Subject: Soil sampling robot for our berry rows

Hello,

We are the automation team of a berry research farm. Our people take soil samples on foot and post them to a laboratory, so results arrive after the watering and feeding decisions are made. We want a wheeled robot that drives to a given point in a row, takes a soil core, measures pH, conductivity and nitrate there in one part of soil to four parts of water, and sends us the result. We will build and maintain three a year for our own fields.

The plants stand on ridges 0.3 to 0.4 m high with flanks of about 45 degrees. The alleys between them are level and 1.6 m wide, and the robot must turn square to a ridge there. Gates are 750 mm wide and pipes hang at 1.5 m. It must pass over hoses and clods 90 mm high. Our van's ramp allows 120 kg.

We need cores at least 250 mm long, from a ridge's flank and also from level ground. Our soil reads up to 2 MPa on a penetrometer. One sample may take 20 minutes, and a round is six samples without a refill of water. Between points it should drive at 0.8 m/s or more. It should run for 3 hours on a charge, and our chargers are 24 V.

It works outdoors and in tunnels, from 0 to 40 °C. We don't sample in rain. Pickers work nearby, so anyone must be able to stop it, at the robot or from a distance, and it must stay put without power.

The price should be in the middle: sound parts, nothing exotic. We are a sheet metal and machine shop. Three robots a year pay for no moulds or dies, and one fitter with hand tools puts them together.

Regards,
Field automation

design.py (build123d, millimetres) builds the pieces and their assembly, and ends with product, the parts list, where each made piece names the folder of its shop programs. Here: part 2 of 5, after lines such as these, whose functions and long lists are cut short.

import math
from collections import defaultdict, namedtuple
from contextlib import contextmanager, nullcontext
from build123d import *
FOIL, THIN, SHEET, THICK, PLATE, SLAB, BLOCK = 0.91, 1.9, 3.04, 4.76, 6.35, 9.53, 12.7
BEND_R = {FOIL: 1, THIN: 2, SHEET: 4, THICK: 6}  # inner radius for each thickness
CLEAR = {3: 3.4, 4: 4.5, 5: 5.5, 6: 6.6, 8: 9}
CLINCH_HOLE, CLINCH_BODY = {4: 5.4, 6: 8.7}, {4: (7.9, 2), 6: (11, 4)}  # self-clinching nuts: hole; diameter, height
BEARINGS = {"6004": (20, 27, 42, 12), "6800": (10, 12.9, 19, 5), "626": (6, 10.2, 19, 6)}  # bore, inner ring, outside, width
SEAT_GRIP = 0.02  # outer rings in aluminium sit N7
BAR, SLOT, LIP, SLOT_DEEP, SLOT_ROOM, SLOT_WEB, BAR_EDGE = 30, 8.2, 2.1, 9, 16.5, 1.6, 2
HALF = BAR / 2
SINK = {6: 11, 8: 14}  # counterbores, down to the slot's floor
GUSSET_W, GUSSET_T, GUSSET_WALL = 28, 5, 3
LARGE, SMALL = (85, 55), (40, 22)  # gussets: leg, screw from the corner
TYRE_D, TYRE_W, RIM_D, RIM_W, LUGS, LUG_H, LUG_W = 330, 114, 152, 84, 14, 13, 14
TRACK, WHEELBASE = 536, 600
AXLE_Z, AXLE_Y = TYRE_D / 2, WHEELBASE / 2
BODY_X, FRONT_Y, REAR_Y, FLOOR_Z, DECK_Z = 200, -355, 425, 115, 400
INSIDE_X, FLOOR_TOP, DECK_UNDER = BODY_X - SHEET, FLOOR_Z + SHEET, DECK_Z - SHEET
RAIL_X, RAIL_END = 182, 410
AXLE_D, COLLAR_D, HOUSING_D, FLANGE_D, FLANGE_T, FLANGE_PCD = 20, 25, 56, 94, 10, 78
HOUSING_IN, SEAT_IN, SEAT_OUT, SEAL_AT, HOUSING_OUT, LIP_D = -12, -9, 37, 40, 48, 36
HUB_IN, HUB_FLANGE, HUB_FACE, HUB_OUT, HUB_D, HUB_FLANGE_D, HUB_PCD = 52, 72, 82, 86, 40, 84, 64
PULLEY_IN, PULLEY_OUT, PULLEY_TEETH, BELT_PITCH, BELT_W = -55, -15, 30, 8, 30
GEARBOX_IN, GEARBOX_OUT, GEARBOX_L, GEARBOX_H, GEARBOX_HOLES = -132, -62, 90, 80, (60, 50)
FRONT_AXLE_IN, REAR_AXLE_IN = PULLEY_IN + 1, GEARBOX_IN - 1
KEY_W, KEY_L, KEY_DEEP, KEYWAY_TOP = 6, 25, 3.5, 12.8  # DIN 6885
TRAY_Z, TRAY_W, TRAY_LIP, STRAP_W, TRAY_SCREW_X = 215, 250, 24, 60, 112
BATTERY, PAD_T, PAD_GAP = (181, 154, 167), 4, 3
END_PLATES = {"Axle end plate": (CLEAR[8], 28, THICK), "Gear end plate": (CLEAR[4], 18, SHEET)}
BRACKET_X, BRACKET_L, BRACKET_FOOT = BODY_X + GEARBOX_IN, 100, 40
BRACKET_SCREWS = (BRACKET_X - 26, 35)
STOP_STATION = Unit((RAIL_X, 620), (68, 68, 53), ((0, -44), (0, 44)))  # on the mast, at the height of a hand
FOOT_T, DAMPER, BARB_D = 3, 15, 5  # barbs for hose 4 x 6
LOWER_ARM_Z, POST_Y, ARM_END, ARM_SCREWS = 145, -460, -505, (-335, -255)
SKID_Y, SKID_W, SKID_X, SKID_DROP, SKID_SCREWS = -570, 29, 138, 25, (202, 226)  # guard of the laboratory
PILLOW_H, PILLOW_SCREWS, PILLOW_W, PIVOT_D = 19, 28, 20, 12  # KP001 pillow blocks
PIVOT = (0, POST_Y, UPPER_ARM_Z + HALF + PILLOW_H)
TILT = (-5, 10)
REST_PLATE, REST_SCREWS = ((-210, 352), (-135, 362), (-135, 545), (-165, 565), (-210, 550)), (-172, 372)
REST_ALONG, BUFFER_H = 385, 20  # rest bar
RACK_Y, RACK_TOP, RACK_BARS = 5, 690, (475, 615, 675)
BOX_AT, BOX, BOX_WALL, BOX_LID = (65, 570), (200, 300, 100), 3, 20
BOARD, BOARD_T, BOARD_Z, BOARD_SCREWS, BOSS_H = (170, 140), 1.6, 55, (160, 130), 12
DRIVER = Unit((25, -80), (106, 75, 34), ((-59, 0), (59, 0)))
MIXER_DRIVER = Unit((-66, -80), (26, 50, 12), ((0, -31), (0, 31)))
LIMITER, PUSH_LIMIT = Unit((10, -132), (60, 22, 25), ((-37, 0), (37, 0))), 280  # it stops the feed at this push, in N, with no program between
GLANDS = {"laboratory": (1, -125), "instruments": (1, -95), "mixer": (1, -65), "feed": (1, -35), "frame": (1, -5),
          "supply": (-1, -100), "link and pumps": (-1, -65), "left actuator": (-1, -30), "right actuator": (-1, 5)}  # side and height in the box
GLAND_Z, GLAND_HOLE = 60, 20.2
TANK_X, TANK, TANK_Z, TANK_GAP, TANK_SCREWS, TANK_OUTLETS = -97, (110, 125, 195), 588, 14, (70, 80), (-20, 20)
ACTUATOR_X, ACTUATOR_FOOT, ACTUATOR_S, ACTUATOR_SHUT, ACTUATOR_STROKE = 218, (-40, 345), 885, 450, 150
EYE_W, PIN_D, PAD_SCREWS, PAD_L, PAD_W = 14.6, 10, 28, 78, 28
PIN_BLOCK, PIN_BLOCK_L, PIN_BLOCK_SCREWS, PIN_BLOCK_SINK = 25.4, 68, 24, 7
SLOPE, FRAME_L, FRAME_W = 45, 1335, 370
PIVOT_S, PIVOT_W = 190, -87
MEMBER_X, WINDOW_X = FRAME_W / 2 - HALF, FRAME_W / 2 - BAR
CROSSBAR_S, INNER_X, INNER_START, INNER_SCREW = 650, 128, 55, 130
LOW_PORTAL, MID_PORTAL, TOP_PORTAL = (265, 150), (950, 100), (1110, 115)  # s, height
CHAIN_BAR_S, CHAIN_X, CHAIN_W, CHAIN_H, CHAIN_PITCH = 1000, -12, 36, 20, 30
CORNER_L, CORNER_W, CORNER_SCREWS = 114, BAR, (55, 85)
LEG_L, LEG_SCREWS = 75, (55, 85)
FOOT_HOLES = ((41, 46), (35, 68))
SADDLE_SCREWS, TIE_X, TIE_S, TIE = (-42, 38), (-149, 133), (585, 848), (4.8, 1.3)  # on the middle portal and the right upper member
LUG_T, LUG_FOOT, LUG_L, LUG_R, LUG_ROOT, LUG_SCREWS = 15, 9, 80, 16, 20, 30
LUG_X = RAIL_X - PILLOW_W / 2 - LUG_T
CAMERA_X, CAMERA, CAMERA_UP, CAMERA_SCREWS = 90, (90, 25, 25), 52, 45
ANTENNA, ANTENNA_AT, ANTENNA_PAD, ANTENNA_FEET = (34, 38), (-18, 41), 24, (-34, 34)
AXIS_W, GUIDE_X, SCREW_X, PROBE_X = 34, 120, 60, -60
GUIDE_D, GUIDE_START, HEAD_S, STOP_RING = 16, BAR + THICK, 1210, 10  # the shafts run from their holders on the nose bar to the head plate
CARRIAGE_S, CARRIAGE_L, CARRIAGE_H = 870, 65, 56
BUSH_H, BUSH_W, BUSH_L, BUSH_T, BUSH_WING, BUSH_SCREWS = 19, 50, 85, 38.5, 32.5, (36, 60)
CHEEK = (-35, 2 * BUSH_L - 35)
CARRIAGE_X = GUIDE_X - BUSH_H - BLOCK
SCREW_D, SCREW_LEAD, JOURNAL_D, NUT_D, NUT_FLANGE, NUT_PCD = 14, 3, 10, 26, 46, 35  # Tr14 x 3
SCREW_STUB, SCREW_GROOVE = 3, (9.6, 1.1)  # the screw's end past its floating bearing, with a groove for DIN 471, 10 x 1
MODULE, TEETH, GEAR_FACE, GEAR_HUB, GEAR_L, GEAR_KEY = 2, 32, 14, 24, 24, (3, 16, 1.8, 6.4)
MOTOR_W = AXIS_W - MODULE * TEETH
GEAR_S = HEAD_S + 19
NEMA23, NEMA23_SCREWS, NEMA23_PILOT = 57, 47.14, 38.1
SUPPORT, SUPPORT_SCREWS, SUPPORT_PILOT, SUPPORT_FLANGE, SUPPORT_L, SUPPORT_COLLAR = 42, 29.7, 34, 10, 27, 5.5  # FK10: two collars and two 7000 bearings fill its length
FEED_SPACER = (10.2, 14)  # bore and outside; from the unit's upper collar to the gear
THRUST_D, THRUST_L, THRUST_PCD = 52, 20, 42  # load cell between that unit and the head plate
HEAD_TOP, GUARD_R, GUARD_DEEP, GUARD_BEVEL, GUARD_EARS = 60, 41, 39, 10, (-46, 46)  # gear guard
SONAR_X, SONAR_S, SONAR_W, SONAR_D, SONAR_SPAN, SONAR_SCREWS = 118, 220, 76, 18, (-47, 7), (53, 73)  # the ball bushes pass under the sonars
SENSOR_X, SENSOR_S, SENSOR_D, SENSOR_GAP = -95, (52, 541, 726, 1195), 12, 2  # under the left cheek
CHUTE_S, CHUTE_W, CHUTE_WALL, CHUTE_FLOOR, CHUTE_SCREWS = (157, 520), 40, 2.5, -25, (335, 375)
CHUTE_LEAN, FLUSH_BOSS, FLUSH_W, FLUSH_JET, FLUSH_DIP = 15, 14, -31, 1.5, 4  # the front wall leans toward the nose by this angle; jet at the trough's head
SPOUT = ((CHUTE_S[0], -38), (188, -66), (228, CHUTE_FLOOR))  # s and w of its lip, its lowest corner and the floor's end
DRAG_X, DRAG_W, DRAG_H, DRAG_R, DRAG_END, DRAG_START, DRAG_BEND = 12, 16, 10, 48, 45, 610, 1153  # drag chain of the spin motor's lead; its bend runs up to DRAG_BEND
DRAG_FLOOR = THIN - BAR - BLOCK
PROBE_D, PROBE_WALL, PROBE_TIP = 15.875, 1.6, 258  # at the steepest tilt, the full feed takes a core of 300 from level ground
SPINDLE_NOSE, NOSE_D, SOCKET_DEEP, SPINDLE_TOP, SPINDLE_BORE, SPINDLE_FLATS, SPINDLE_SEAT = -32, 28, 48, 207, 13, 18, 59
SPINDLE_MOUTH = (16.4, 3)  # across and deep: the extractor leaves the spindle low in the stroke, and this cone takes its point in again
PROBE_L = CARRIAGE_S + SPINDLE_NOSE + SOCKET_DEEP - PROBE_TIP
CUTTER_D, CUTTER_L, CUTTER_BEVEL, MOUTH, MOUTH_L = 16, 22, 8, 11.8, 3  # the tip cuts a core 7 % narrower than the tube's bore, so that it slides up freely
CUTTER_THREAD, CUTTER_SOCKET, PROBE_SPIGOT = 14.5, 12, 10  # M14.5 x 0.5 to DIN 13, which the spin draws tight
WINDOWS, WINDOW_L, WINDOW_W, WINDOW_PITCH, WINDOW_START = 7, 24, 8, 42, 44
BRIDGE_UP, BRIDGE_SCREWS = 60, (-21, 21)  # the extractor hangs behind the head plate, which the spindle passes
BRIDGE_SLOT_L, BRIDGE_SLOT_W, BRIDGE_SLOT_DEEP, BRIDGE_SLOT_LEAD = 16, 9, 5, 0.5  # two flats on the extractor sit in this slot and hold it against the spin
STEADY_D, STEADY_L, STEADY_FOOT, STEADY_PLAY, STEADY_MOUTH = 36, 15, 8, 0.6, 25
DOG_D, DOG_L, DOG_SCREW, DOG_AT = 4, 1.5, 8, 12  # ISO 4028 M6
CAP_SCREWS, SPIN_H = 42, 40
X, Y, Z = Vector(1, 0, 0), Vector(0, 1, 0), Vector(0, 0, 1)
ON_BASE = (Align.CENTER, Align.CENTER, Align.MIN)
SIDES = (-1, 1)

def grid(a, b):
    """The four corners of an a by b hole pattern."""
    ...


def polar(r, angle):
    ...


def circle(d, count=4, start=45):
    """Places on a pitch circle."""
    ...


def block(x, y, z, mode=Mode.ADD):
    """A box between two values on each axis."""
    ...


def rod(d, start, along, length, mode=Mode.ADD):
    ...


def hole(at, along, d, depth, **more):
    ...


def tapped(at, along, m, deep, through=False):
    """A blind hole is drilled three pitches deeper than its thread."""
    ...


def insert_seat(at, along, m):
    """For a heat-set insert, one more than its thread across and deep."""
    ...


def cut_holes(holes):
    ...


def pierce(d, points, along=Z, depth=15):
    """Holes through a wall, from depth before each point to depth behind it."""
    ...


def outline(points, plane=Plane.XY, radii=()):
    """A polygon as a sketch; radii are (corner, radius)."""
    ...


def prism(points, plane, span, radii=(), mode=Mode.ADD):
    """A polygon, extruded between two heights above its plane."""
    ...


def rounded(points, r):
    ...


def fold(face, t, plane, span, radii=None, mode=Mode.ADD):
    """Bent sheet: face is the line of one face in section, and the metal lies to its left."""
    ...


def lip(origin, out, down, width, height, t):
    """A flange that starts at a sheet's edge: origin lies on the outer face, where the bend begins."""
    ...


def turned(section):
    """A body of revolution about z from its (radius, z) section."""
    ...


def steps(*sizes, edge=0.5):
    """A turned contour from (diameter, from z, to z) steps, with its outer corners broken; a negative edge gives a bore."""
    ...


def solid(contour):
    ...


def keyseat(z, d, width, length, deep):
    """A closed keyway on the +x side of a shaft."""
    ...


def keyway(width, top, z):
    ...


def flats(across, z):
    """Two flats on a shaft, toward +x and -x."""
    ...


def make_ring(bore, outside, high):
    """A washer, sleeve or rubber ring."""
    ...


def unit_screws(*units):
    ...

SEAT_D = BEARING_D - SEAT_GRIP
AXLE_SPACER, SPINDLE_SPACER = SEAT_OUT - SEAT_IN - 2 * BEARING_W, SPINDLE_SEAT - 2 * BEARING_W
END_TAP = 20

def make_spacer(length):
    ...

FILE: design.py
def make_drive_motor_shaft():
    with BuildPart() as shaft:
        rod(32, (0, 0, REAR_AXLE_IN - 1), Z, PULLEY_IN - REAR_AXLE_IN + 1)
        Hole(AXLE_D / 2, -2 * REAR_AXLE_IN)
        keyway(KEY_W, KEYWAY_TOP, (REAR_AXLE_IN - 1, PULLEY_IN))
    return shaft.part


def make_rim():
    r, w, disc = RIM_D / 2, RIM_W / 2, HUB_FACE + BODY_X - TRACK / 2
    with BuildPart() as rim:
        turned([(HUB_D / 2 + 0.2, disc), (r - 2, disc), (r - 2, -w - 3), (r + 12, -w - 3), (r + 12, -w), (r, -w), (r, w), (r + 12, w), (r + 12, w + 3), (r - 2, w + 3), (r - 2, disc + 3), (HUB_D / 2 + 0.2, disc + 3)])
        pierce(CLEAR[8], [(x, y, disc) for x, y in circle(HUB_PCD)])
        rod(7, (r - 1, 0, w - 12), (-1, 0, 0.4), 22)  # valve
    return rim.part


def make_tyre():
    r, w, top, bead = RIM_D / 2, TYRE_W / 2, TYRE_D / 2, RIM_W / 2
    crown = top - LUG_H
    wall = [(r, bead), (r + 14, bead), (r + 34, w - 1), (crown, w - 5)]
    inside = [(crown - 10, w - 14), (r + 35, w - 10), (r + 16, bead - 8), (r, bead - 8)]
    section = wall + [(a, -b) for a, b in wall[::-1] + inside[::-1]] + inside
    shoulders = [((a, side * b), radius) for (a, b), radius in ((wall[2], 25), (wall[3], 20), (inside[0], 14)) for side in SIDES]
    tread = [(crown - 5, 0), (crown - 7, w - 18), (crown - 24, w - 8), (crown - 24, w), (top - 8, w), (top - 1, w - 18), (top, 14)]
    with BuildPart() as tyre:
        for k in range(2 * LUGS):  # chevron lugs, left and right in turn
            side, out = SIDES[k % 2], Vector(*polar(1, (k + 0.5) * 180 / LUGS))
            with BuildSketch(Plane(out * (crown - 35), x_dir=Z.cross(out), z_dir=out)):
                with Locations((0, side * (w / 2 - 1))):
                    Rectangle(w + 34, LUG_W, rotation=side * 50)
        extrude(amount=55)
        revolve(outline(tread + [(a, -b) for a, b in tread[:0:-1]], Plane.XZ), Axis.Z, mode=Mode.INTERSECT)
        revolve(outline(section, Plane.XZ, shoulders), Axis.Z)
    return tyre.part


TRAY_SCREWS = grid(2 * TRAY_SCREW_X, 2 * STRAP_W / 3)


def make_motor_bracket():
    """Takes the gear motor's torque and carries the battery tray; its web's outer face on x = 0."""
    with BuildPart() as bracket:
        fold([(-BRACKET_FOOT, FLOOR_TOP), (0, FLOOR_TOP), (0, TRAY_Z - SHEET), (TRAY_W / 2 - BRACKET_X, TRAY_Z - SHEET)], SHEET, Plane.XZ, (-BRACKET_L / 2, BRACKET_L / 2))
        pierce(36, [(0, 0, AXLE_Z)], X)
        pierce(CLEAR[6], [(0, y, AXLE_Z + z) for y, z in grid(*GEARBOX_HOLES)], X)
        pierce(CLINCH_HOLE[6], [(BRACKET_SCREWS[0] - BRACKET_X, side * BRACKET_SCREWS[1], FLOOR_TOP) for side in SIDES])
        pierce(CLINCH_HOLE[6], [(x - BRACKET_X, y, TRAY_Z) for x, y in TRAY_SCREWS[2:]])
    return bracket.part


def make_battery_tray():
    y = BATTERY[1] / 2 + SHEET + BEND_R[SHEET]
    with BuildPart() as tray:
        fold([(-y, TRAY_LIP), (-y, 0), (y, 0), (y, TRAY_LIP)], SHEET, Plane.YZ, (-TRAY_W / 2, TRAY_W / 2))
        pierce(CLEAR[6], TRAY_SCREWS)
    return tray.part


def make_battery_strap():
    """One at each end of the battery, with a lip over its top."""
    x, top = BATTERY[0] / 2 + 1, BATTERY[2] + PAD_GAP
    with BuildPart() as strap:
        fold([(x - TRAY_LIP, top), (x, top), (x, 0), (TRAY_W / 2, 0)], THIN, Plane.XZ, (-STRAP_W / 2, STRAP_W / 2))
        pierce(CLEAR[6], TRAY_SCREWS[2:])
    return strap.part


def make_battery_pad():
    with BuildPart() as pad:
        block((BATTERY[0] / 2 - 21, BATTERY[0] / 2 - 3), (-STRAP_W / 2, STRAP_W / 2), (BATTERY[2] + PAD_GAP - PAD_T, BATTERY[2] + PAD_GAP))
    return pad.part


BATTERY_POSTS = [(side * 65, -60, BATTERY[2]) for side in SIDES]


def make_battery():
    with BuildPart() as battery:
        Box(*BATTERY, align=ON_BASE)
        chamfer(battery.edges().group_by(Axis.Z)[-1], 2)
        for post in BATTERY_POSTS:
            rod(12, post, Z, 8)
        block((-50, 50), (-40, 40), (BATTERY[2] - 28, BATTERY[2]), Mode.SUBTRACT)  # room for four fingers under the handle
        fold([(-58, BATTERY[2] - 10), (-50, BATTERY[2]), (50, BATTERY[2]), (58, BATTERY[2] - 10)], 6, Plane.XZ, (-11, 11), (4, 4))
    return battery.part


def make_terminal_boot():
    """Grips the battery's post; the lead leaves toward -y."""
    with BuildPart() as boot:
        turned([(5.8, 0), (10, 0), (10, 9), (8, 11), (0, 11), (0, 8.2), (5.8, 8.2)])
        block((-3.5, 3.5), (-10, 0), (0, 8.2), Mode.SUBTRACT)
    return boot.part


def make_damper():
    with BuildPart() as damper:
        Cylinder(DAMPER / 2, DAMPER, align=ON_BASE)
        rod(4, (0, 0, -10), Z, DAMPER + 20)
    return damper.part


def make_panel_body(d, collar, deep):
    """What goes through the rear wall: a collar on z = 0, a threaded neck and the contacts."""
    with BuildPart() as body:
        turned(solid([(d / 2 - 1, -deep), (d / 2 - 1, -14), (d / 2, -14), (d / 2, 0), (d / 2 + 3.7, 0), (d / 2 + 3.7, collar)]))
    return body.part


def make_stop_head():
    with BuildPart() as head:
        revolve(outline(solid([(9, 11), (9, 20), (20, 24), (20, 36), (8, 39)]), Plane.XZ, [((20, 36), 5)]), Axis.Z)
    return head.part


def make_stop_station():
    """A box on two lugs, with the button's collar on its lid."""
    length, width, high = STOP_STATION.size
    with BuildPart() as station:
        with BuildSketch():
            RectangleRounded(length, width, 5)
        extrude(amount=high)
        Box(BAR - 6, 2 * STOP_STATION.screws[1][1] + 16, FOOT_T, align=ON_BASE)
        rod(29.4, (0, 0, high), Z, 11)
        pierce(CLEAR[6], STOP_STATION.screws, depth=FOOT_T)
    return station.part


def make_switch_key():
    with BuildPart() as key:
        corners = [(-11, 44), (-11, 22), (-4, 18), (-4, 14), (4, 14), (4, 18), (11, 22), (11, 44)]
        prism(corners, Plane.XZ, (-1, 1), rounded([corners[0], corners[-1]], 8))
    return key.part


# ======== Subframe
def turn_about_pivot(along, up, angle):
    """(y, z) of a point that lies along and up from the pivot, with the frame at that slope."""
    (a, b), (c, d) = polar(along, angle), polar(up, angle + 90)
    return PIVOT[1] + a + c, PIVOT[2] + b + d


REST_SLOPE = SLOPE + TILT[0]
REST_BAR = turn_about_pivot(REST_ALONG, -PIVOT_W - BAR - BUFFER_H - HALF, REST_SLOPE)


def make_rest_plate():
    with BuildPart() as plate:
        prism(REST_PLATE, Plane.YZ, (0, PLATE), rounded(REST_PLATE, 5))
        pierce(CLEAR[6], [(0, *REST_SCREWS), (0, REST_SCREWS[0], DECK_Z + HALF)], X)
        pierce(CLEAR[8], [(0, *REST_BAR)], X)
    return plate.part


SKID_Z, OUTRIGGER_Y = LOWER_ARM_Z - HALF, POST_Y - BAR


def make_skid_guard():
    """Lies flat under both outriggers, stiff against a blow from ahead; its lip reaches lower than the mixer's motor."""
    front, end = SKID_Y + BEND_R[THICK] + THICK, SKID_SCREWS[1] + 12
    half = [(SKID_X + 5, front), (SKID_X + 14, OUTRIGGER_Y - 40), (SKID_X + 38, OUTRIGGER_Y - HALF - 5), (end, OUTRIGGER_Y - HALF - 5), (end, OUTRIGGER_Y + HALF),
            (RAIL_X - HALF, OUTRIGGER_Y + HALF), (RAIL_X - HALF - 8, OUTRIGGER_Y - 16), (SKID_X - 23, SKID_Y + SKID_W)]
    corners = half + [(-x, y) for x, y in half[::-1]]
    with BuildPart() as guard:
        prism(corners, Plane.XY, (SKID_Z - THICK, SKID_Z), rounded(corners[1:-1], 6))
        lip((0, front, SKID_Z), -Y, -Z, 2 * SKID_X, SKID_DROP, THICK)
        pierce(CLEAR[6], [(side * x, OUTRIGGER_Y, SKID_Z) for side in SIDES for x in SKID_SCREWS])
    return guard.part


def make_buffer():
    with BuildPart() as buffer:
        Cylinder(12.5, BUFFER_H, align=ON_BASE)
        fillet(buffer.edges().sort_by(Axis.Z)[-1], 3)
        rod(6, (0, 0, 0), -Z, 7)
    return buffer.part


def make_pillow_block():
    """KP001, its shaft along x through the origin."""
    with BuildPart() as housing:
        block((-8, 8), (-PILLOW_SCREWS - 7.5, PILLOW_SCREWS + 7.5), (-PILLOW_H, GUSSET_T - PILLOW_H))
        block((-8, 8), (-18, 18), (-PILLOW_H, 0))
        rod(36, (-8, 0, 0), X, 16)
        pierce(20.1, [(0, 0, 0)], X)
        pierce(7, [(0, side * PILLOW_SCREWS, -PILLOW_H) for side in SIDES])
    return housing.part


def make_pillow_insert():
    with BuildPart() as insert:
        rod(20, (-PILLOW_W / 2, 0, 0), X, PILLOW_W)
        pierce(PIVOT_D, [(0, 0, 0)], X)
    return insert.part


def make_actuator_pad():
    with BuildPart() as pad:
        with BuildSketch():
            RectangleRounded(PAD_L, PAD_W, 6)
        extrude(amount=SLAB)
        pierce(8, [(0, 0)])
        pierce(CLEAR[6], [(side * PAD_SCREWS, 0) for side in SIDES])
    return pad.part


PIN_BLOCK_HOLES = [(side * PIN_BLOCK_SCREWS, 0, PIN_BLOCK) for side in SIDES]
PIN_BLOCK_TAP = tapped((0, 0, PIN_BLOCK), -Z, 8, 16)


def make_actuator_block():
    """Reaches out from the frame to the actuator's eye, so that its pin stays short."""
    with BuildPart() as bar:
        Box(PIN_BLOCK_L, PIN_BLOCK, PIN_BLOCK, align=ON_BASE)
        with Locations(*PIN_BLOCK_HOLES):
            CounterBoreHole(CLEAR[6] / 2, SINK[6] / 2, PIN_BLOCK_SINK)
        cut_holes([PIN_BLOCK_TAP])
    return bar.part


ACTUATOR_OFF, ACTUATOR_HEAD = 50, (34, 74)


def make_actuator_case():
    """Hangs from its eye at the origin, along +z; the pin lies along x and the motor at +y."""
    with BuildPart() as case:
        rod(24, (-EYE_W / 2, 0, 0), X, EYE_W)
        block((-EYE_W / 2, EYE_W / 2), (-12, 12), (0, ACTUATOR_HEAD[0]))
        with BuildSketch(Plane.XY.offset(ACTUATOR_HEAD[0])):
            with Locations((0, ACTUATOR_OFF / 2)):
                SlotCenterToCenter(ACTUATOR_OFF, 42, rotation=90)
        extrude(amount=ACTUATOR_HEAD[1] - ACTUATOR_HEAD[0])
        rod(38, (0, ACTUATOR_OFF, ACTUATOR_HEAD[1]), Z, 100)
        rod(30, (0, 0, ACTUATOR_HEAD[1]), Z, ACTUATOR_SHUT - 20 - ACTUATOR_HEAD[1])
        rod(20.2, (0, 0, ACTUATOR_HEAD[1]), Z, ACTUATOR_SHUT, Mode.SUBTRACT)
        pierce(PIN_D + 0.1, [(0, 0, 0)], X)
    return case.part


def make_actuator_rod():
    with BuildPart() as ram:
        rod(20, (0, 0, -16), -Z, ACTUATOR_SHUT - ACTUATOR_HEAD[1] - 16)
        rod(20, (-EYE_W / 2, 0, 0), X, EYE_W)
        block((-EYE_W / 2, EYE_W / 2), (-6.5, 6.5), (-16, 0))
        pierce(PIN_D + 0.1, [(0, 0, 0)], X)
    return ram.part


# ---- On the rack. The control box has its back on z = 0 and y up; its lid faces the rear
BOX_MOUNTS = [(side * 80, z - BOX_AT[1]) for side in SIDES for z in (RACK_BARS[0], RACK_BARS[-1])]
BOARD_HOLES = grid(*BOARD_SCREWS)
LID_SCREWS = grid(BOX[0] - 14, BOX[1] - 14)
BOX_TAPS = [*(tapped((x, BOARD_Z + y, BOX_WALL + BOSS_H), -Z, 3, 9) for x, y in BOARD_HOLES),
            *(tapped((x, y, BOX_WALL + BOSS_H), -Z, 4, 11) for x, y in unit_screws(DRIVER, MIXER_DRIVER, LIMITER)),
            *(tapped((x, y, BOX[2] - BOX_LID), -Z, 4, 12) for x, y in LID_SCREWS)]


def shell(size, z, room):
    for inset, span, mode in ((0, z, Mode.ADD), (BOX_WALL, room, Mode.SUBTRACT)):
        corners = [(x * (size[0] / 2 - inset), y * (size[1] / 2 - inset)) for x, y in ((-1, -1), (1, -1), (1, 1), (-1, 1))]
        prism(corners, Plane.XY, span, rounded(corners, 8 - inset), mode)


def make_control_box():
    with BuildPart() as box:
        shell(BOX, (0, BOX[2] - BOX_LID), (BOX_WALL, BOX[2]))
        for tap in BOX_TAPS:
            rod(2 * tap["tap"] + 1, (*tap["at"][:2], 0), Z, tap["at"][2])
        cut_holes(BOX_TAPS)
        pierce(CLEAR[6], BOX_MOUNTS, depth=BOX_WALL)
        pierce(GLAND_HOLE, [(side * BOX[0] / 2, y, GLAND_Z) for side, y in GLANDS.values()], X, 5)
    return box.part


def make_control_box_lid():
    with BuildPart() as lid:
        shell(BOX, (BOX[2] - BOX_LID, BOX[2]), (0, BOX[2] - BOX_WALL))
        for x, y in LID_SCREWS:
            rod(9, (x, y, BOX[2] - BOX_LID), Z, BOX_LID)
        pierce(CLEAR[4], LID_SCREWS, depth=BOX[2])
    return lid.part


def make_module_board():
    with BuildPart() as board:
        with BuildSketch():
            RectangleRounded(*BOARD, 2)
        extrude(amount=BOARD_T)
        pierce(3.2, BOARD_HOLES)
    return board.part


SHELF_MOUNTS = [(side * 40, z - TANK_Z) for side in SIDES for z in RACK_BARS[1:]]
TANK_TAPS = [tapped((x, y, 0), Z, 5, 8) for x, y in grid(*TANK_SCREWS)]


def make_tank_shelf():
    with BuildPart() as shelf:
        fold([(0, RACK_TOP - TANK_Z), (0, -SHEET), (TANK_GAP + TANK[1], -SHEET)], SHEET, Plane.YZ, (-TANK[0] / 2, TANK[0] / 2))
        pierce(CLEAR[6], [(x, 0, z) for x, z in SHELF_MOUNTS], Y)
        pierce(CLEAR[5], [(x, TANK_GAP + TANK[1] / 2 + y) for x, y in grid(*TANK_SCREWS)])
        pierce(14, [(x, TANK_GAP + TANK[1] / 2) for x in TANK_OUTLETS])
    return shelf.part


def make_tank():
    with BuildPart() as tank:
        Box(*TANK, align=ON_BASE)
        fillet(tank.edges(), 12)
        with Locations((0, 0, 12)):
            Box(TANK[0] - 8, TANK[1] - 8, TANK[2] - 24, align=ON_BASE, mode=Mode.SUBTRACT)
        rod(44, (0, -22, TANK[2]), Z, 14)  # vented cap
        for x in TANK_OUTLETS:
            rod(BARB_D, (x, 0, 0), -Z, 16)
            rod(3, (x, 0, 12), -Z, 28, Mode.SUBTRACT)
        cut_holes(TANK_TAPS)
    return tank.part


def make_radio_antenna():
    with BuildPart() as antenna:
        revolve(outline(solid([(4, -16), (4, 0), (14, 0), (14, 8), (40, 14), (40, 24), (12, 36)]), Plane.XZ, [((40, 24), 8)]), Axis.Z)
    return antenna.part


# ======== Sloping frame: x across, y uphill (s), z up from the top face (w)
CORNER_HOLES = [p for d in CORNER_SCREWS for p in ((d, HALF), (HALF, d))]


def make_corner_plate():
    corners = [(0, 0), (CORNER_L, 0), (CORNER_L, CORNER_W), (CORNER_W, CORNER_W), (CORNER_W, CORNER_L), (0, CORNER_L)]
    with BuildPart() as plate:
        prism(corners, Plane.XY, (0, SHEET), rounded(corners, 3))
        pierce(CLEAR[6], CORNER_HOLES)
    return plate.part


FOOT_BAR_SCREW = 45

def make_foot_plate():
    """Ties main member, nose bar and leg; x inward from the frame's corner, y down the leg."""
    corners = [(0, 0), (60, 0), (60, BAR), (BAR, BAR + LEG_L), (0, BAR + LEG_L)]
    with BuildPart() as plate:
        prism(corners, Plane.XY, (-SHEET / 2, SHEET / 2), rounded(corners, 3))
        pierce(CLEAR[8], [(HALF, HALF)])
        pierce(CLEAR[6], [(FOOT_BAR_SCREW, HALF), *((HALF, y) for y in LEG_SCREWS), *FOOT_HOLES])
    return plate.part


def make_member_spacer():
    with BuildPart() as spacer:
        with BuildSketch():
            RectangleRounded(BAR - 2, BAR, 3)
        extrude(amount=BLOCK)
        pierce(CLEAR[6], [(0, 0)])
    return spacer.part


LUG_TOP, LUG_WIDE = -PIVOT_W - BAR, MEMBER_X + HALF - LUG_X
LUG_HOLES = [hole((side * LUG_SCREWS, LUG_TOP, MEMBER_X - LUG_X), -Y, CLEAR[6], LUG_FOOT + 3) for side in SIDES]
LUG_TAP = tapped((0, 0, LUG_T), -Z, 10, LUG_T, True)


def lug_outline():
    low = LUG_TOP - LUG_FOOT
    half = [(LUG_R, -LUG_R), (LUG_ROOT, low), (LUG_L / 2, low), (LUG_L / 2, LUG_TOP)]
    return outline(half + [(-x, y) for x, y in half[::-1]], Plane.XY, [((side * x, y), r) for side in SIDES for (x, y), r in zip(half, (LUG_R - 1, 5))])


def make_pivot_lug():
    """The pivot along z through the origin, the foot toward +y."""
    with BuildPart() as lug:
        extrude(lug_outline(), amount=LUG_WIDE, dir=Z)
        block((-LUG_L, LUG_L), (-LUG_L, LUG_TOP - LUG_FOOT), (LUG_T, LUG_WIDE), Mode.SUBTRACT)
        cut_holes([*LUG_HOLES, LUG_TAP])
    return lug.part


HEAD_BORES = [((SCREW_X, AXIS_W), SUPPORT_PILOT + 0.1), ((SCREW_X, MOTOR_W), NEMA23_PILOT + 0.1)]
GUARD_SCREW_W, THRUST_SCREWS = 14, circle(THRUST_PCD)


def make_head_plate():
    """Across the frame, with w along y; its uphill face on z = 0."""
    x, tab, low = FRAME_W / 2, NEMA23 / 2 + 5, MOTOR_W - NEMA23 / 2 - 5
    corners = [(-x, 0), (SCREW_X - tab, 0), (SCREW_X - tab, low), (SCREW_X + tab, low), (SCREW_X + tab, 0), (x, 0), (x, HEAD_TOP - 16), (GUIDE_X, HEAD_TOP), (-GUIDE_X, HEAD_TOP), (-x, HEAD_TOP - 16)]
    with BuildPart() as plate:
        prism(corners, Plane.XY, (0, BLOCK), rounded(corners[1:5] + corners[6:], 6))
        for at, d in HEAD_BORES:
            pierce(d, [at])
        pierce(CLEAR[8], [(side * GUIDE_X, AXIS_W) for side in SIDES])
        pierce(AXLE_D + 2, [(PROBE_X, AXIS_W)])
        pierce(5, [(PROBE_X + a, AXIS_W) for a in BRIDGE_SCREWS])
        pierce(CLEAR[5], [(SCREW_X + a, MOTOR_W + b) for a, b in grid(NEMA23_SCREWS, NEMA23_SCREWS)])
        pierce(CLEAR[4], [(SCREW_X + a, AXIS_W + b) for a, b in THRUST_SCREWS])
        pierce(4, [(SCREW_X + a, GUARD_SCREW_W) for a in GUARD_EARS])
        pierce(6, [(side * MEMBER_X, SMALL[1]) for side in SIDES])
    return plate.part


def make_extractor_bridge(slot=True):
    with BuildPart() as bridge:
        with BuildSketch():
            RectangleRounded(BRIDGE_SCREWS[1] - BRIDGE_SCREWS[0] + 16, 24, 5)
        extrude(amount=SLAB)
        if slot:
            with BuildSketch():
                SlotOverall(BRIDGE_SLOT_L, BRIDGE_SLOT_W)
            extrude(amount=BRIDGE_SLOT_DEEP, mode=Mode.SUBTRACT)
            chamfer(bridge.edges(Select.LAST).group_by(Axis.Z)[0], BRIDGE_SLOT_LEAD)
        pierce(CLEAR[6], [(0, 0)])
        pierce(CLEAR[5], [(a, 0) for a in BRIDGE_SCREWS])
    return bridge.part


def make_gear_guard():
    """Open toward the head plate, on whose face it stands; it rises along -z, and its bevel leaves room for the corner gusset's cap."""
    with BuildPart() as guard:
        with BuildSketch():
            with Locations((0, GUARD_SCREW_W)):
                SlotCenterToCenter(GUARD_EARS[1] - GUARD_EARS[0], 11)
        extrude(amount=-3)
        for wall, mode in ((0, Mode.ADD), (2, Mode.SUBTRACT)):
            with BuildPart(mode=mode) as hood:
                with BuildSketch():
                    with Locations((0, (AXIS_W + MOTOR_W) / 2)):
                        SlotCenterToCenter(AXIS_W - MOTOR_W, 2 * (GUARD_R - wall), rotation=90)
                extrude(amount=wall - GUARD_DEEP)
                chamfer(hood.edges().group_by(Axis.Z)[0], GUARD_BEVEL - wall / 2)
        pierce(CLEAR[4], [(a, GUARD_SCREW_W) for a in GUARD_EARS], depth=3)
    return guard.part


GEAR_OUTSIDE = steps((GEAR_HUB, 0, GEAR_L - GEAR_FACE), (MODULE * (TEETH + 2), GEAR_L - GEAR_FACE, GEAR_L), edge=0.3)
GEAR_BORE = steps((JOURNAL_D, 0, GEAR_L), edge=-0.3)
BACKLASH = 0.15


def make_feed_gear():
    pitch = MODULE * TEETH / 2
    base, root, tip = pitch * math.cos(math.radians(20)), pitch - 1.25 * MODULE, pitch + MODULE + 0.2

    def involute(r):
        angle = math.acos(min(base / r, 1))
        return math.tan(angle) - angle

    def flank(r, side):
        """A point on the flank of the gap that lies about +x."""
        return polar(r, side * math.degrees((math.pi * MODULE / 2 + BACKLASH) / (2 * pitch) + involute(r) - involute(pitch)))

    with BuildSketch() as gap:
        with BuildLine():
            for side in SIDES:
                Line(flank(root, side), flank(base, side))
                Spline(*[flank(base + (tip - base) * k / 4, side) for k in range(5)])
            for r in (root, tip):
                Line(flank(r, -1), flank(r, 1))
        make_face()
    with BuildPart() as gear:
        turned(GEAR_OUTSIDE + GEAR_BORE[::-1])
        with BuildSketch(Plane.XY.offset(GEAR_L - GEAR_FACE)):
            with PolarLocations(0, TEETH, start_angle=180 / TEETH):
                add(gap.sketch)
        extrude(amount=GEAR_FACE, mode=Mode.SUBTRACT)
        keyway(GEAR_KEY[0], GEAR_KEY[3], (0, GEAR_L))
    return gear.part


GEAR_AT = GEAR_S - HEAD_S  # from the head plate's downhill face, as are the lengths of the feed motor, its shaft, the thrust cell and the feed screw
SHAFT_END = tapped((0, 0, GEAR_AT + GEAR_L - 0.5), -Z, 4, 10)
REDUCER_TAPS = [tapped((x, y, 0), -Z, 5, 10) for x, y in grid(NEMA23_SCREWS, NEMA23_SCREWS)]
SCREW_FOOT = BAR + 1 - HEAD_S
SCREW_SHOULDER = SCREW_FOOT + SCREW_STUB + BEARINGS["6800"][3]


def gear_seat():
    keyseat(GEAR_AT + GEAR_L / 2, JOURNAL_D, *GEAR_KEY[:3])
    cut_holes([SHAFT_END])


def make_gear_end_plate():
    """On the feed screw it takes the pull that draws the probe out."""
    return make_ring(*END_PLATES["Gear end plate"])


def make_feed_motor():
    with BuildPart() as motor:
        for z in ((-14, 0), (-136, -50)):
            block((-NEMA23 / 2, NEMA23 / 2), (-NEMA23 / 2, NEMA23 / 2), z)
        chamfer(motor.edges().filter_by(Axis.Z), 3)
        rod(NEMA23 - 3, (0, 0, -50), Z, 36)
        rod(NEMA23_PILOT, (0, 0, 0), Z, 3)
        rod(14.1, (0, 0, -20), Z, 25, Mode.SUBTRACT)
        cut_holes(REDUCER_TAPS)
    return motor.part


def make_feed_motor_shaft():
    with BuildPart() as shaft:
        turned(solid(steps((14, -19.9, GEAR_AT), (JOURNAL_D, GEAR_AT, SHAFT_END["at"][2]))))
        gear_seat()
    return shaft.part


def make_screw_support():
    with BuildPart() as support:
        block((-SUPPORT / 2, SUPPORT / 2), (-SUPPORT / 2, SUPPORT / 2), (-SUPPORT_FLANGE, 0))
        chamfer(support.edges().filter_by(Axis.Z), 3)
        rod(SUPPORT_PILOT, (0, 0, 0), Z, SUPPORT_L - SUPPORT_FLANGE)
        pierce(15.1, [(0, 0)], depth=SUPPORT_L)
        rod(20.1, (0, 0, SUPPORT_COLLAR - SUPPORT_FLANGE - 0.05), Z, SUPPORT_L - 2 * SUPPORT_COLLAR + 0.1, Mode.SUBTRACT)
        pierce(CLEAR[4], grid(SUPPORT_SCREWS, SUPPORT_SCREWS))
    return support.part


def make_screw_support_rings():
    with BuildPart() as rings:
        rod(15, (0, 0, -SUPPORT_FLANGE), Z, SUPPORT_L)
        rod(20, (0, 0, SUPPORT_COLLAR - SUPPORT_FLANGE), Z, SUPPORT_L - 2 * SUPPORT_COLLAR)
        pierce(JOURNAL_D, [(0, 0)], depth=SUPPORT_L)
    return rings.part


SUPPORT_AT = -THRUST_L - SUPPORT_FLANGE
FEED_SPACER_L = GEAR_AT - SUPPORT_AT - SUPPORT_L
FEED_SPACER_BORE, FEED_SPACER_OUTSIDE = (steps((d, 0, FEED_SPACER_L), edge=edge) for d, edge in zip(FEED_SPACER, (-0.3, 0.3)))


def make_feed_spacer():
    """Through it and the gear, the end screw clamps the bearing pair against the screw's shoulder, in place of a lock nut."""
    with BuildPart() as spacer:
        turned(FEED_SPACER_OUTSIDE + FEED_SPACER_BORE[::-1])
    return spacer.part


THRUST_TAPS = [*(tapped((x, y, -THRUST_L), Z, 4, 9, True) for x, y in grid(SUPPORT_SCREWS, SUPPORT_SCREWS)), *(tapped((x, y, 0), -Z, 4, 9, True) for x, y in THRUST_SCREWS)]


def make_thrust_cell():
    """Two flanges and the measuring neck between them; the screw's thrust passes through it both ways."""
    r, pilot, neck = THRUST_D / 2, SUPPORT_PILOT / 2, -THRUST_L / 2
    with BuildPart() as cell:
        turned([(pilot + 0.03, -THRUST_L), (r, -THRUST_L), (r, neck - 0.5), (r - 2, neck - 0.5), (r - 2, neck + 0.5), (r, neck + 0.5), (r, 0), (pilot, 0), (pilot, 4), (9, 4), (9, -2), (pilot + 0.03, -2)])
        cut_holes(THRUST_TAPS)
    return cell.part


def make_feed_screw():
    with BuildPart() as screw:
        turned(solid(steps((JOURNAL_D + SEAT_GRIP / 2, SCREW_FOOT, SCREW_SHOULDER), (SCREW_D, SCREW_SHOULDER, SUPPORT_AT), (JOURNAL_D, SUPPORT_AT, SHAFT_END["at"][2]))))
        with Locations((0, 0, SCREW_FOOT + SCREW_STUB - SCREW_GROOVE[1])):
            add(make_ring(SCREW_GROOVE[0], SCREW_D, SCREW_GROOVE[1]), mode=Mode.SUBTRACT)
        gear_seat()
    return screw.part


def make_feed_nut():
    with BuildPart() as nut:
        turned([(SCREW_D / 2, -10), (NUT_FLANGE / 2, -10), (NUT_FLANGE / 2, 0), (NUT_D / 2, 0), (NUT_D / 2, 30), (SCREW_D / 2, 30)])
        pierce(CLEAR[5], circle(NUT_PCD))
    return nut.part


FOOT_SEAT, FOOT_SEAT_DEEP, FOOT_LIP = 19.02, 8, 17  # the 6800 bearing floats here, 2.5 off the lip: room for heat and for the cut lengths of screw and guide shafts
FOOT_BLOCK_SCREWS = [(side * 13, -AXIS_W - HALF) for side in SIDES]


def make_screw_foot(seat=True):
    """Steadies the feed screw at the nose; the bearing lies at the origin."""
    corners = [(-22, -AXIS_W - BAR + 2), (22, -AXIS_W - BAR + 2), (22, -AXIS_W), (18, 18), (-18, 18), (-22, -AXIS_W)]
    with BuildPart() as foot:
        prism(corners, Plane.XY, (0, SLAB), rounded(corners[:2], 3) + rounded(corners[3:5], 16))
        pierce(FOOT_LIP, [(0, 0)])
        if seat:
            rod(FOOT_SEAT, (0, 0, 0), Z, FOOT_SEAT_DEEP, Mode.SUBTRACT)
        pierce(CLEAR[6], FOOT_BLOCK_SCREWS)
    return foot.part


def make_probe_steady():
    """Guides the probe at the nose, and wipes it on the way back; the probe finds it through a cone."""
    half, bore = 24, (CUTTER_D + STEADY_PLAY) / 2
    foot = [(-half, -AXIS_W - BAR + 2), (half, -AXIS_W - BAR + 2), (half, -AXIS_W), (STEADY_D / 2, 0), (-STEADY_D / 2, 0), (-half, -AXIS_W)]
    with BuildPart() as steady:
        prism(foot, Plane.XY, (0, STEADY_FOOT), rounded(foot[:2], 3))
        prism([(-AXIS_W - BAR + 2, 0), (0, 0), (0, STEADY_L), (-AXIS_W, STEADY_L), (-AXIS_W - BAR + 2, STEADY_FOOT)], Plane.YZ, (-3, 3))  # rib
        rod(STEADY_D, (0, 0, 0), Z, STEADY_L)
        revolve(outline(solid([(bore, 0), (bore, STEADY_FOOT), (STEADY_MOUTH / 2, STEADY_L)]), Plane.XZ), Axis.Z, mode=Mode.SUBTRACT)
        pierce(CLEAR[6], FOOT_BLOCK_SCREWS)
    return steady.part


GUIDE_L = HEAD_S - GUIDE_START
GUIDE_TAPS = [tapped((0, 0, 0), Z, 8, END_TAP), tapped((0, 0, GUIDE_L), -Z, 8, END_TAP)]


def make_guide_shaft():
    with BuildPart() as shaft:
        turned(solid(steps((GUIDE_D, 0, GUIDE_L))))
        cut_holes(GUIDE_TAPS)
    return shaft.part


def make_shaft_holder():
    """Stands on the nose bar's uphill face; the shaft's end lies at the origin."""
    corners = [(-22, -AXIS_W - BAR + 2), (22, -AXIS_W - BAR + 2), (22, -AXIS_W), (14, 14), (-14, 14), (-22, -AXIS_W)]
    with BuildPart() as holder:
        prism(corners, Plane.XY, (0, THICK), rounded(corners[:2], 3) + rounded(corners[3:5], 12))
        pierce(CLEAR[8], [(0, 0)])
        pierce(CLEAR[6], FOOT_BLOCK_SCREWS)
    return holder.part


def make_right_sonar_bracket():
    """Its outer corner lies on the z axis; its arm reaches over the bushes, and its foot lies under the portal's corner angle."""
    length, arm, foot = LOW_PORTAL[0] + HALF - SONAR_S, (SONAR_W - 14, SONAR_W + 14), (SONAR_SCREWS[0] - 10, SONAR_SCREWS[1] + 10)
    below = [(length - BAR, arm[0]), (-1, arm[0]), (-1, 0), (length - BAR, 0)]
    above = [(length - BAR, foot[1]), (length + 1, foot[1]), (length + 1, arm[1] + 1), (length - BAR, arm[1] + 1)]
    with BuildPart() as bracket:
        fold([(SONAR_X - 15 - WINDOW_X, 0), (0, 0), (0, length)], THICK, Plane.XY, (foot[0], arm[1]))
        for notch in (below, above):
            prism(notch, Plane.YZ, (-WINDOW_X, 1), rounded(notch[:1], 3), Mode.SUBTRACT)
        pierce(SONAR_D + 0.4, [(SONAR_X - WINDOW_X, 0, SONAR_W)], Y)
        pierce(CLEAR[6], [(0, length - HALF, w) for w in SONAR_SCREWS], X)
    return bracket.part


def make_left_sonar_bracket():
    with BuildPart() as bracket:
        add(mirror(make_right_sonar_bracket(), about=Plane.YZ, mode=Mode.PRIVATE))
    return bracket.part


def make_barrel(d, start, end):
    """The threaded barrel of a sensor."""
    with BuildPart() as barrel:
        rod(d, (0, 0, start), Z, end - start)
        rod(d / 2, (0, 0, start), -Z, 6)
    return barrel.part


SENSOR_SPAN = (-16, BAR + AXIS_W - CARRIAGE_H / 2 - SENSOR_GAP)  # set by its nuts, under the carriage


def make_sonar_face():
    with BuildPart() as face:
        rod(SONAR_D - 1, (0, 0, SONAR_SPAN[1]), Z, 8)
        fillet(face.edges().sort_by(Axis.Z)[-1], 2)
    return face.part


def make_sensor_bracket():
    reach = SENSOR_X + MEMBER_X
    with BuildPart() as bracket:
        with BuildSketch():
            with Locations((reach / 2, 0)):
                SlotCenterToCenter(reach, 22)
        extrude(amount=SHEET)
        pierce(CLEAR[6], [(0, 0)])
        pierce(SENSOR_D + 0.4, [(reach, 0)])
    return bracket.part


FLUSH_SEAT = insert_seat((0, CHUTE_S[1] - FLUSH_BOSS / 2, FLUSH_W), Z, 5)


def make_chute():
    """A trough that ends in a hopper, whose front wall drops the soil into the funnel; the carriage passes 4 above its rim.
    The sample's water comes in at the trough's head, as a jet of 4.7 m/s along its floor, and washes the soil down."""
    half, (start, end), top, lean = CHUTE_W / 2, CHUTE_S, 2, math.radians(CHUTE_LEAN)
    tab = (CHUTE_SCREWS[0] - 12, CHUTE_SCREWS[1] + 12)
    hopper = [*SPOUT, (SPOUT[2][0], top), (start - (top - SPOUT[0][1]) * math.tan(lean), top)]
    front = [(start + CHUTE_WALL / math.cos(lean) - (w - SPOUT[0][1]) * math.tan(lean), w) for w in (top, SPOUT[0][1])]
    mouth = [(start - 1, SPOUT[0][1]), (start - 1, SPOUT[1][1]), (end, SPOUT[1][1])]
    jet = Vector(0, FLUSH_SEAT["at"][1], CHUTE_FLOOR + CHUTE_WALL + 4.5)
    with BuildPart() as chute:
        prism(hopper, Plane.YZ, (-half, half))
        prism([*front, *mouth, (end, top)], Plane.YZ, (CHUTE_WALL - half, half - CHUTE_WALL), mode=Mode.SUBTRACT)
        for wall, mode in ((0, Mode.ADD), (CHUTE_WALL, Mode.SUBTRACT)):
            trough = [(wall - half, top), (wall - half, CHUTE_FLOOR + wall), (half - wall, CHUTE_FLOOR + wall), (half - wall, top)]
            prism(trough, Plane.XZ, (wall - end, 2 - SPOUT[2][0]), rounded(trough[1:3], 14 - wall), mode)
        block((-FLUSH_BOSS / 2, FLUSH_BOSS / 2), (end - FLUSH_BOSS, end), (FLUSH_W, jet.Z + 5))
        rod(2.5, FLUSH_SEAT["at"], Z, jet.Z + 1.5 - FLUSH_W, Mode.SUBTRACT)
        rod(FLUSH_JET, jet, (0, *polar(1, 180 + FLUSH_DIP)), FLUSH_BOSS, Mode.SUBTRACT)
        cut_holes([FLUSH_SEAT])
        block((-INNER_X - PROBE_X - 12, -half), tab, (-BAR - 5, -BAR))
        block((-half - 4, -half + 1), tab, (-BAR - 5, -4))
        pierce(CLEAR[6], [(-INNER_X - PROBE_X, s, -BAR) for s in CHUTE_SCREWS])
    return chute.part


DRAG_SCREW, DRAG_WALL, DRAG_EAR, DRAG_TAB = 7, 1.5, -20, 23


def make_chain_tray():
    """Under the drag chain's lower run: it lies on the cross tie and passes under the crossbar, to which a tab beside it is screwed."""
    bar, end, under, half = CROSSBAR_S + HALF, DRAG_BEND + 10, DRAG_FLOOR - THIN, DRAG_W / 2 + 2
    ear = [(0, CHAIN_BAR_S - 12), (0, CHAIN_BAR_S + 12), (DRAG_EAR - 10, CHAIN_BAR_S + 12), (DRAG_EAR - 10, CHAIN_BAR_S - 12)]
    with BuildPart() as tray:
        block((-half, half), (DRAG_START - 2, end), (under, DRAG_FLOOR))
        fold([(bar, -4), (bar, under), (bar + 22, under)], THIN, Plane.YZ, (DRAG_TAB - 10, DRAG_TAB + 10))
        block((0, DRAG_TAB), (bar + 6, bar + 22), (under, DRAG_FLOOR))
        prism(ear, Plane.XY, (under, DRAG_FLOOR), rounded(ear[2:], 4))
        lip((half, (bar + end) / 2 + 12, under), X, Z, end - bar - 34, 16, THIN)
        pierce(CLEAR[6], [(DRAG_TAB, bar, -HALF)], Y, 3)
        pierce(CLEAR[6], [(DRAG_EAR, CHAIN_BAR_S, under)], depth=3)
        pierce(CLINCH_HOLE[4], [(0, DRAG_START + DRAG_SCREW, under)], depth=3)
    return tray.part


def make_drag_chain_end():
    """An end bracket and its first link, along +y."""
    inside = DRAG_W / 2 - 3
    with BuildPart() as end:
        block((-DRAG_W / 2, DRAG_W / 2), (0, DRAG_END), (0, DRAG_H))
        block((-inside, inside), (0, DRAG_END), (DRAG_WALL, DRAG_H - DRAG_WALL), Mode.SUBTRACT)
        block((-inside, inside), (0, DRAG_END / 2), (DRAG_WALL, DRAG_H), Mode.SUBTRACT)
        pierce(CLEAR[4], [(0, DRAG_SCREW)], depth=3)
    return end.part


CHAIN_START, CHAIN_UNDER = LOW_PORTAL[0] - HALF, -2 * BAR - BLOCK
CHAIN_PATH = [(CHAIN_START, LOW_PORTAL[1]), (CHAIN_START + 80, LOW_PORTAL[1]), (TOP_PORTAL[0] + 60, TOP_PORTAL[1] - 0.5), (FRAME_L + BAR, 0), (FRAME_L + BAR, CHAIN_UNDER), (CHAIN_BAR_S - HALF, CHAIN_UNDER)]
CHAIN_RADII = (400, 200, 35, 35)


def make_cable_chain():
    with BuildLine(Plane.YZ) as inner:
        FilletPolyline(*CHAIN_PATH, radius=CHAIN_RADII)
    path = inner.wire()
    count = int(path.length // CHAIN_PITCH)
    joints = [Plane(path @ (k / count), x_dir=X, z_dir=X.cross(path % (k / count))) for k in range(2, count - 1)]
    wall = 3
    with BuildPart() as room:
        fold(CHAIN_PATH, CHAIN_H - wall, Plane.YZ, (wall - CHAIN_W / 2, CHAIN_W / 2 - wall), CHAIN_RADII)
        fold(CHAIN_PATH, wall, Plane.YZ, (-CHAIN_W, CHAIN_W), CHAIN_RADII, Mode.SUBTRACT)
    with BuildPart() as chain:
        fold(CHAIN_PATH, CHAIN_H, Plane.YZ, (-CHAIN_W / 2, CHAIN_W / 2), CHAIN_RADII)
        add(room.part, mode=Mode.SUBTRACT)
        with Locations(*joints):
            Box(CHAIN_W - 2 * wall, 14, 3 * wall, mode=Mode.SUBTRACT)  # open on the inside of the bend
        with Locations(*[joint.offset(CHAIN_H) for joint in joints]):
            Box(2 * CHAIN_W, 1.2, 2, mode=Mode.SUBTRACT)  # where two links meet
        block((wall - CHAIN_W / 2, CHAIN_W / 2 - wall), (CHAIN_START + 36, CHAIN_START + 90), (LOW_PORTAL[1] - 5, LOW_PORTAL[1] + wall + 1), Mode.SUBTRACT)  # the leads leave here
        block((wall - CHAIN_W / 2, CHAIN_W / 2 - wall), (TOP_PORTAL[0] + 25, TOP_PORTAL[0] + 65), (TOP_PORTAL[1] - 20, TOP_PORTAL[1] + 5), Mode.SUBTRACT)  # and the antenna's lead here
        for (s, w), way in ((CHAIN_PATH[0], 1), (CHAIN_PATH[-1], -1)):  # end brackets
            block((wall - CHAIN_W / 2, CHAIN_W / 2 - wall), (s, s + BAR), (w + way * wall, w + way * 2 * CHAIN_H), Mode.SUBTRACT)
            pierce(CLEAR[6], [(0, s + HALF, w)], depth=wall)
    return chain.part


def make_chain_saddle():
    """Bears the chain over the middle portal; the origin lies on the portal's top."""
    (a, b), (c, d) = CHAIN_PATH[1:3]
    seat = [(y, b + (MID_PORTAL[0] + y - a) * (d - b) / (c - a) - MID_PORTAL[1]) for y in (8, -8)]
    with BuildPart() as saddle:
        block((SADDLE_SCREWS[0] - 10, SADDLE_SCREWS[1] + 10), (-10, 10), (0, GUSSET_T))
        prism([(-8, 0), (8, 0), *seat], Plane.YZ, (CHAIN_X - CHAIN_W / 2, CHAIN_X + CHAIN_W / 2))
        pierce(CLEAR[6], [(x, 0) for x in SADDLE_SCREWS])
    return saddle.part


ANTENNA_SEAT = insert_seat((0, *ANTENNA_AT), (0, *polar(1, 270 - SLOPE)), 5)


def make_antenna_mount():
    """Bridges the chain on the top portal, where the sky is open; its pad is level, and the origin lies on the portal's top."""
    inside, under, front = CHAIN_W / 2 + 1, CHAIN_H + 4.5, ANTENNA_AT[0] - 18
    with BuildPart() as mount:
        rod(ANTENNA_PAD, ANTENNA_SEAT["at"], ANTENNA_SEAT["along"], ANTENNA_PAD)
        block((-inside, inside), (2 * front, HALF), (-BAR, under), Mode.SUBTRACT)
        block((-inside, inside), (2 * front, front), (under, 3 * BAR), Mode.SUBTRACT)
        block((-inside, inside), (front, 12), (under, under + 4))
        for side in SIDES:
            prism([(-12, 0), (12, 0), (12, under + 4), (front, under + 4), (front, under)], Plane.YZ, sorted((side * inside, side * (inside + 4))))
            block((side * inside, side * (ANTENNA_FEET[1] + 10)), (-12, 12), (0, GUSSET_T))
        pierce(CLEAR[6], [(x, 0) for x in ANTENNA_FEET])
        cut_holes([ANTENNA_SEAT])
    return mount.part


def make_antenna():
    """A helix under a dome; it needs no ground plane."""
    r, high = ANTENNA[0] / 2, ANTENNA[1]
    with BuildPart() as antenna:
        revolve(outline(solid([(2.5, -5), (2.5, 0), (r - 2, 0), (r, 2), (r, high)]), Plane.XZ, [((r, high), r - 2)]), Axis.Z)
    return antenna.part


CAMERA_BACK, CAMERA_FEET = 24, (-27, 27)
CAMERA_TAPS = [tapped((side * CAMERA_SCREWS / 2, CAMERA_BACK, CAMERA_UP + CAMERA[2] / 2), -Y, 3, 5) for side in SIDES]


def make_camera_mount():
    """Level, with its origin on the middle line of the low portal's sloping top."""
    top = Plane((0, 0, 0), x_dir=X, z_dir=(0, *polar(1, SLOPE + 90)))
    with BuildPart() as mount:
        block((-17, 17), (-2, CAMERA_BACK), (-20, CAMERA_UP))
        split(bisect_by=top, keep=Keep.TOP)
        with Locations(top):
            Box(CAMERA_FEET[1] - CAMERA_FEET[0] + 18, BAR, 5, align=ON_BASE)
        block((-CAMERA_SCREWS / 2 - 5, CAMERA_SCREWS / 2 + 5), (CAMERA_BACK, CAMERA_BACK + 4), (CAMERA_UP - 20, CAMERA_UP + CAMERA[2] - 6))
        pierce(CLEAR[6], [(x, 0, 0) for x in CAMERA_FEET], top.z_dir, 6)
        pierce(CLEAR[3], [tap["at"] for tap in CAMERA_TAPS], Y, 5)
    return mount.part


def make_camera():
    with BuildPart() as camera:
        with BuildSketch(Plane.XZ.offset(-CAMERA_BACK)):
            with Locations((0, CAMERA_UP + CAMERA[2] / 2)):
                RectangleRounded(CAMERA[0], CAMERA[2], 8)
        extrude(amount=CAMERA[1])
        for x in (-32, -15, 12, 30):  # lenses and projector
            rod(9, (x, CAMERA_BACK - CAMERA[1], CAMERA_UP + CAMERA[2] / 2), Y, 1, Mode.SUBTRACT)
        cut_holes(CAMERA_TAPS)
    return camera.part


# ======== Carriage and probe: z runs uphill along the guides from the carriage's lower face, and y down toward the frame
LIGHTENING_D, DRAG_GROOVE = 28, 19.05
DRAG_SEAT = AXIS_W - DRAG_FLOOR - 2 * DRAG_R
DRAG_TAP = tapped((DRAG_X, DRAG_SEAT, CARRIAGE_L - DRAG_END + DRAG_SCREW), Y, 4, 8)
BUSH_AT = (CHEEK[0] + BUSH_L / 2, CHEEK[1] - BUSH_L / 2)
CHEEK_SCREWS, CHEEK_SINK = [(side * 20, z) for side in SIDES for z in (18, 49)], (9.5, 5.5)
CAP_HOLES = grid(CAP_SCREWS, CAP_SCREWS)
CARRIAGE_LOW_HOLES = [tapped((PROBE_X + x, y, 0), Z, 4, 9) for x, y in CAP_HOLES] + [tapped((SCREW_X + x, y, 0), Z, 5, 12) for x, y in circle(NUT_PCD)]
CARRIAGE_TOP_HOLES = [tapped((PROBE_X + x, y, CARRIAGE_L), -Z, 4, 9) for x, y in CAP_HOLES]
CARRIAGE_END_HOLES = [tapped((side * CARRIAGE_X, y, z), X * -side, 5, 11) for side in SIDES for y, z in CHEEK_SCREWS]


def make_carriage():
    with BuildPart() as carriage:
        Box(2 * CARRIAGE_X, CARRIAGE_H, CARRIAGE_L, align=ON_BASE)
        rod(SEAT_D, (PROBE_X, 0, 0), Z, SPINDLE_SEAT, Mode.SUBTRACT)
        for x, d in ((PROBE_X, LIP_D), (0, LIGHTENING_D), (SCREW_X, NUT_D + 0.5)):
            rod(d, (x, 0, 0), Z, CARRIAGE_L, Mode.SUBTRACT)
        with Locations((PROBE_X, 0, 0)):
            Cone(SEAT_D / 2 + 0.5, SEAT_D / 2 - 0.5, 1, align=ON_BASE, mode=Mode.SUBTRACT)  # lead-in
        block((DRAG_X - DRAG_GROOVE / 2, DRAG_X + DRAG_GROOVE / 2), (-CARRIAGE_H, DRAG_SEAT), (0, CARRIAGE_L), Mode.SUBTRACT)
        cut_holes([*CARRIAGE_LOW_HOLES, *CARRIAGE_TOP_HOLES, *CARRIAGE_END_HOLES, DRAG_TAP])
    return carriage.part


def make_carriage_cheek(sinks=True):
    """Carries two bushes in line, along y; its face to the carriage lies on z = 0."""
    with BuildPart() as cheek:
        with BuildSketch():
            with Locations((0, sum(CHEEK) / 2)):
                RectangleRounded(CARRIAGE_H, CHEEK[1] - CHEEK[0], 3)
        extrude(amount=BLOCK)
        pierce(4, [(x, middle + y) for middle in BUSH_AT for x, y in grid(*BUSH_SCREWS)])
        pierce(CLEAR[5], CHEEK_SCREWS)
        for x, y in CHEEK_SCREWS * sinks:
            rod(CHEEK_SINK[0], (x, y, BLOCK), -Z, CHEEK_SINK[1], Mode.SUBTRACT)
    return cheek.part


def make_ball_bush():
    """SC16LUU: its seat on z = 0, the shaft along y."""
    half = [(BUSH_W / 2, 0), (BUSH_W / 2, BUSH_WING), (12.6, BUSH_WING), (9.8, BUSH_T)]
    with BuildPart() as bush:
        prism(half + [(-x, z) for x, z in half[::-1]], Plane.XZ, (-BUSH_L / 2, BUSH_L / 2))
        pierce(GUIDE_D + 0.04, [(0, 0, BUSH_H)], Y, BUSH_L)
        pierce(4.3, grid(*BUSH_SCREWS), depth=BUSH_T)
    return bush.part


def make_bearing_cap():
    with BuildPart() as cap:
        with BuildSketch():
            RectangleRounded(CARRIAGE_H, CARRIAGE_H, 6)
        extrude(amount=THICK)
        pierce(NOSE_D + 1, [(0, 0)])
        pierce(CLEAR[4], CAP_HOLES)
    return cap.part


SPINDLE_GROOVE, SPINDLE_NECK = (19, 1.3), 19.6  # DIN 471, 20 x 1.2; the bearings slide over the neck
SPINDLE_OUTSIDE = steps((NOSE_D, SPINDLE_NOSE, -1), (COLLAR_D, -1, 0), (AXLE_D, 0, CARRIAGE_L), (SPINDLE_NECK, CARRIAGE_L, SPINDLE_TOP), edge=0.3)
SPINDLE_SOCKET = 16
SPINDLE_INSIDE = steps((SPINDLE_SOCKET, SPINDLE_NOSE, SPINDLE_NOSE + SOCKET_DEEP), (SPINDLE_BORE, SPINDLE_NOSE + SOCKET_DEEP, SPINDLE_TOP), edge=-0.5)[:-2]
SPINDLE_INSIDE += [(SPINDLE_BORE / 2, SPINDLE_TOP - SPINDLE_MOUTH[1]), (SPINDLE_MOUTH[0] / 2, SPINDLE_TOP)]
SPINDLE_FLAT_SPAN = (CARRIAGE_L + 1, SPINDLE_TOP)
SPINDLE_HOLES = [tapped((side * NOSE_D / 2, 0, SPINDLE_NOSE + DOG_AT), X * -side, 6, (NOSE_D - SPINDLE_SOCKET) / 2 + 0.7, True) for side in SIDES]


def make_spindle():
    with BuildPart() as spindle:
        turned(SPINDLE_OUTSIDE + SPINDLE_INSIDE[::-1])
        with Locations((0, 0, SPINDLE_SEAT)):
            add(make_ring(SPINDLE_GROOVE[0], COLLAR_D, SPINDLE_GROOVE[1]), mode=Mode.SUBTRACT)
        flats(SPINDLE_FLATS, SPINDLE_FLAT_SPAN)
        cut_holes(SPINDLE_HOLES)
    return spindle.part


def make_spindle_spacer():
    return make_spacer(SPINDLE_SPACER)


PROBE_START, PROBE_BORE = CUTTER_L - PROBE_SPIGOT, PROBE_D - 2 * PROBE_WALL  # lengths along tube and tip count from the lip
PROBE_END = [(CUTTER_THREAD / 2 - 0.4, PROBE_START), (CUTTER_THREAD / 2, PROBE_START + 0.4), (CUTTER_THREAD / 2, CUTTER_L), (PROBE_D / 2, CUTTER_L)]
CUTTER_OUTSIDE = [(MOUTH / 2 + 0.2, 0), (CUTTER_D / 2, CUTTER_BEVEL), (CUTTER_D / 2, CUTTER_L)]
CUTTER_TAP, CUTTER_ENTRY = tapped((0, 0, CUTTER_L), -Z, CUTTER_THREAD, CUTTER_SOCKET - 1), (CUTTER_THREAD + 0.2, 1.2)  # the entry clears the run-out of the tube's thread
CUTTER_INSIDE = [(MOUTH / 2, 0), (MOUTH / 2, MOUTH_L), (PROBE_BORE / 2, 2 * MOUTH_L), (PROBE_BORE / 2, CUTTER_L - CUTTER_SOCKET), (CUTTER_TAP["d"] / 2, CUTTER_L - CUTTER_SOCKET),
                 (CUTTER_TAP["d"] / 2, CUTTER_L - CUTTER_ENTRY[1] - 0.4), (CUTTER_ENTRY[0] / 2, CUTTER_L - CUTTER_ENTRY[1]), (CUTTER_ENTRY[0] / 2, CUTTER_L)]
PROBE_WINDOWS = [WINDOW_START + k * WINDOW_PITCH for k in range(WINDOWS)]

PROBE_HOLES = [hole((0, side * PROBE_D / 2, PROBE_L - SOCKET_DEEP + DOG_AT), Y * -side, DOG_D + 0.1, PROBE_D / 3) for side in SIDES]  # two dogs drive it and draw it out


def make_probe():
    with BuildPart() as probe:
        turned([(PROBE_BORE / 2, PROBE_START), *PROBE_END, (PROBE_D / 2, PROBE_L), (PROBE_BORE / 2, PROBE_L)])
        for z in PROBE_WINDOWS:
            keyseat(z, PROBE_D, WINDOW_W, WINDOW_L, PROBE_D / 3)
        cut_holes(PROBE_HOLES)
    return probe.part


def make_probe_tip():
    """Hardened, and screwed on so that it can be renewed. It displaces 92 mm2, on which 280 N make 3 MPa; the extractor passes its mouth with 0.35 a side."""
    with BuildPart() as cutter:
        turned(CUTTER_OUTSIDE + CUTTER_INSIDE[::-1])
        rod(CUTTER_THREAD, CUTTER_TAP["at"], CUTTER_TAP["along"], CUTTER_TAP["tap_depth"], Mode.SUBTRACT)
    return cutter.part
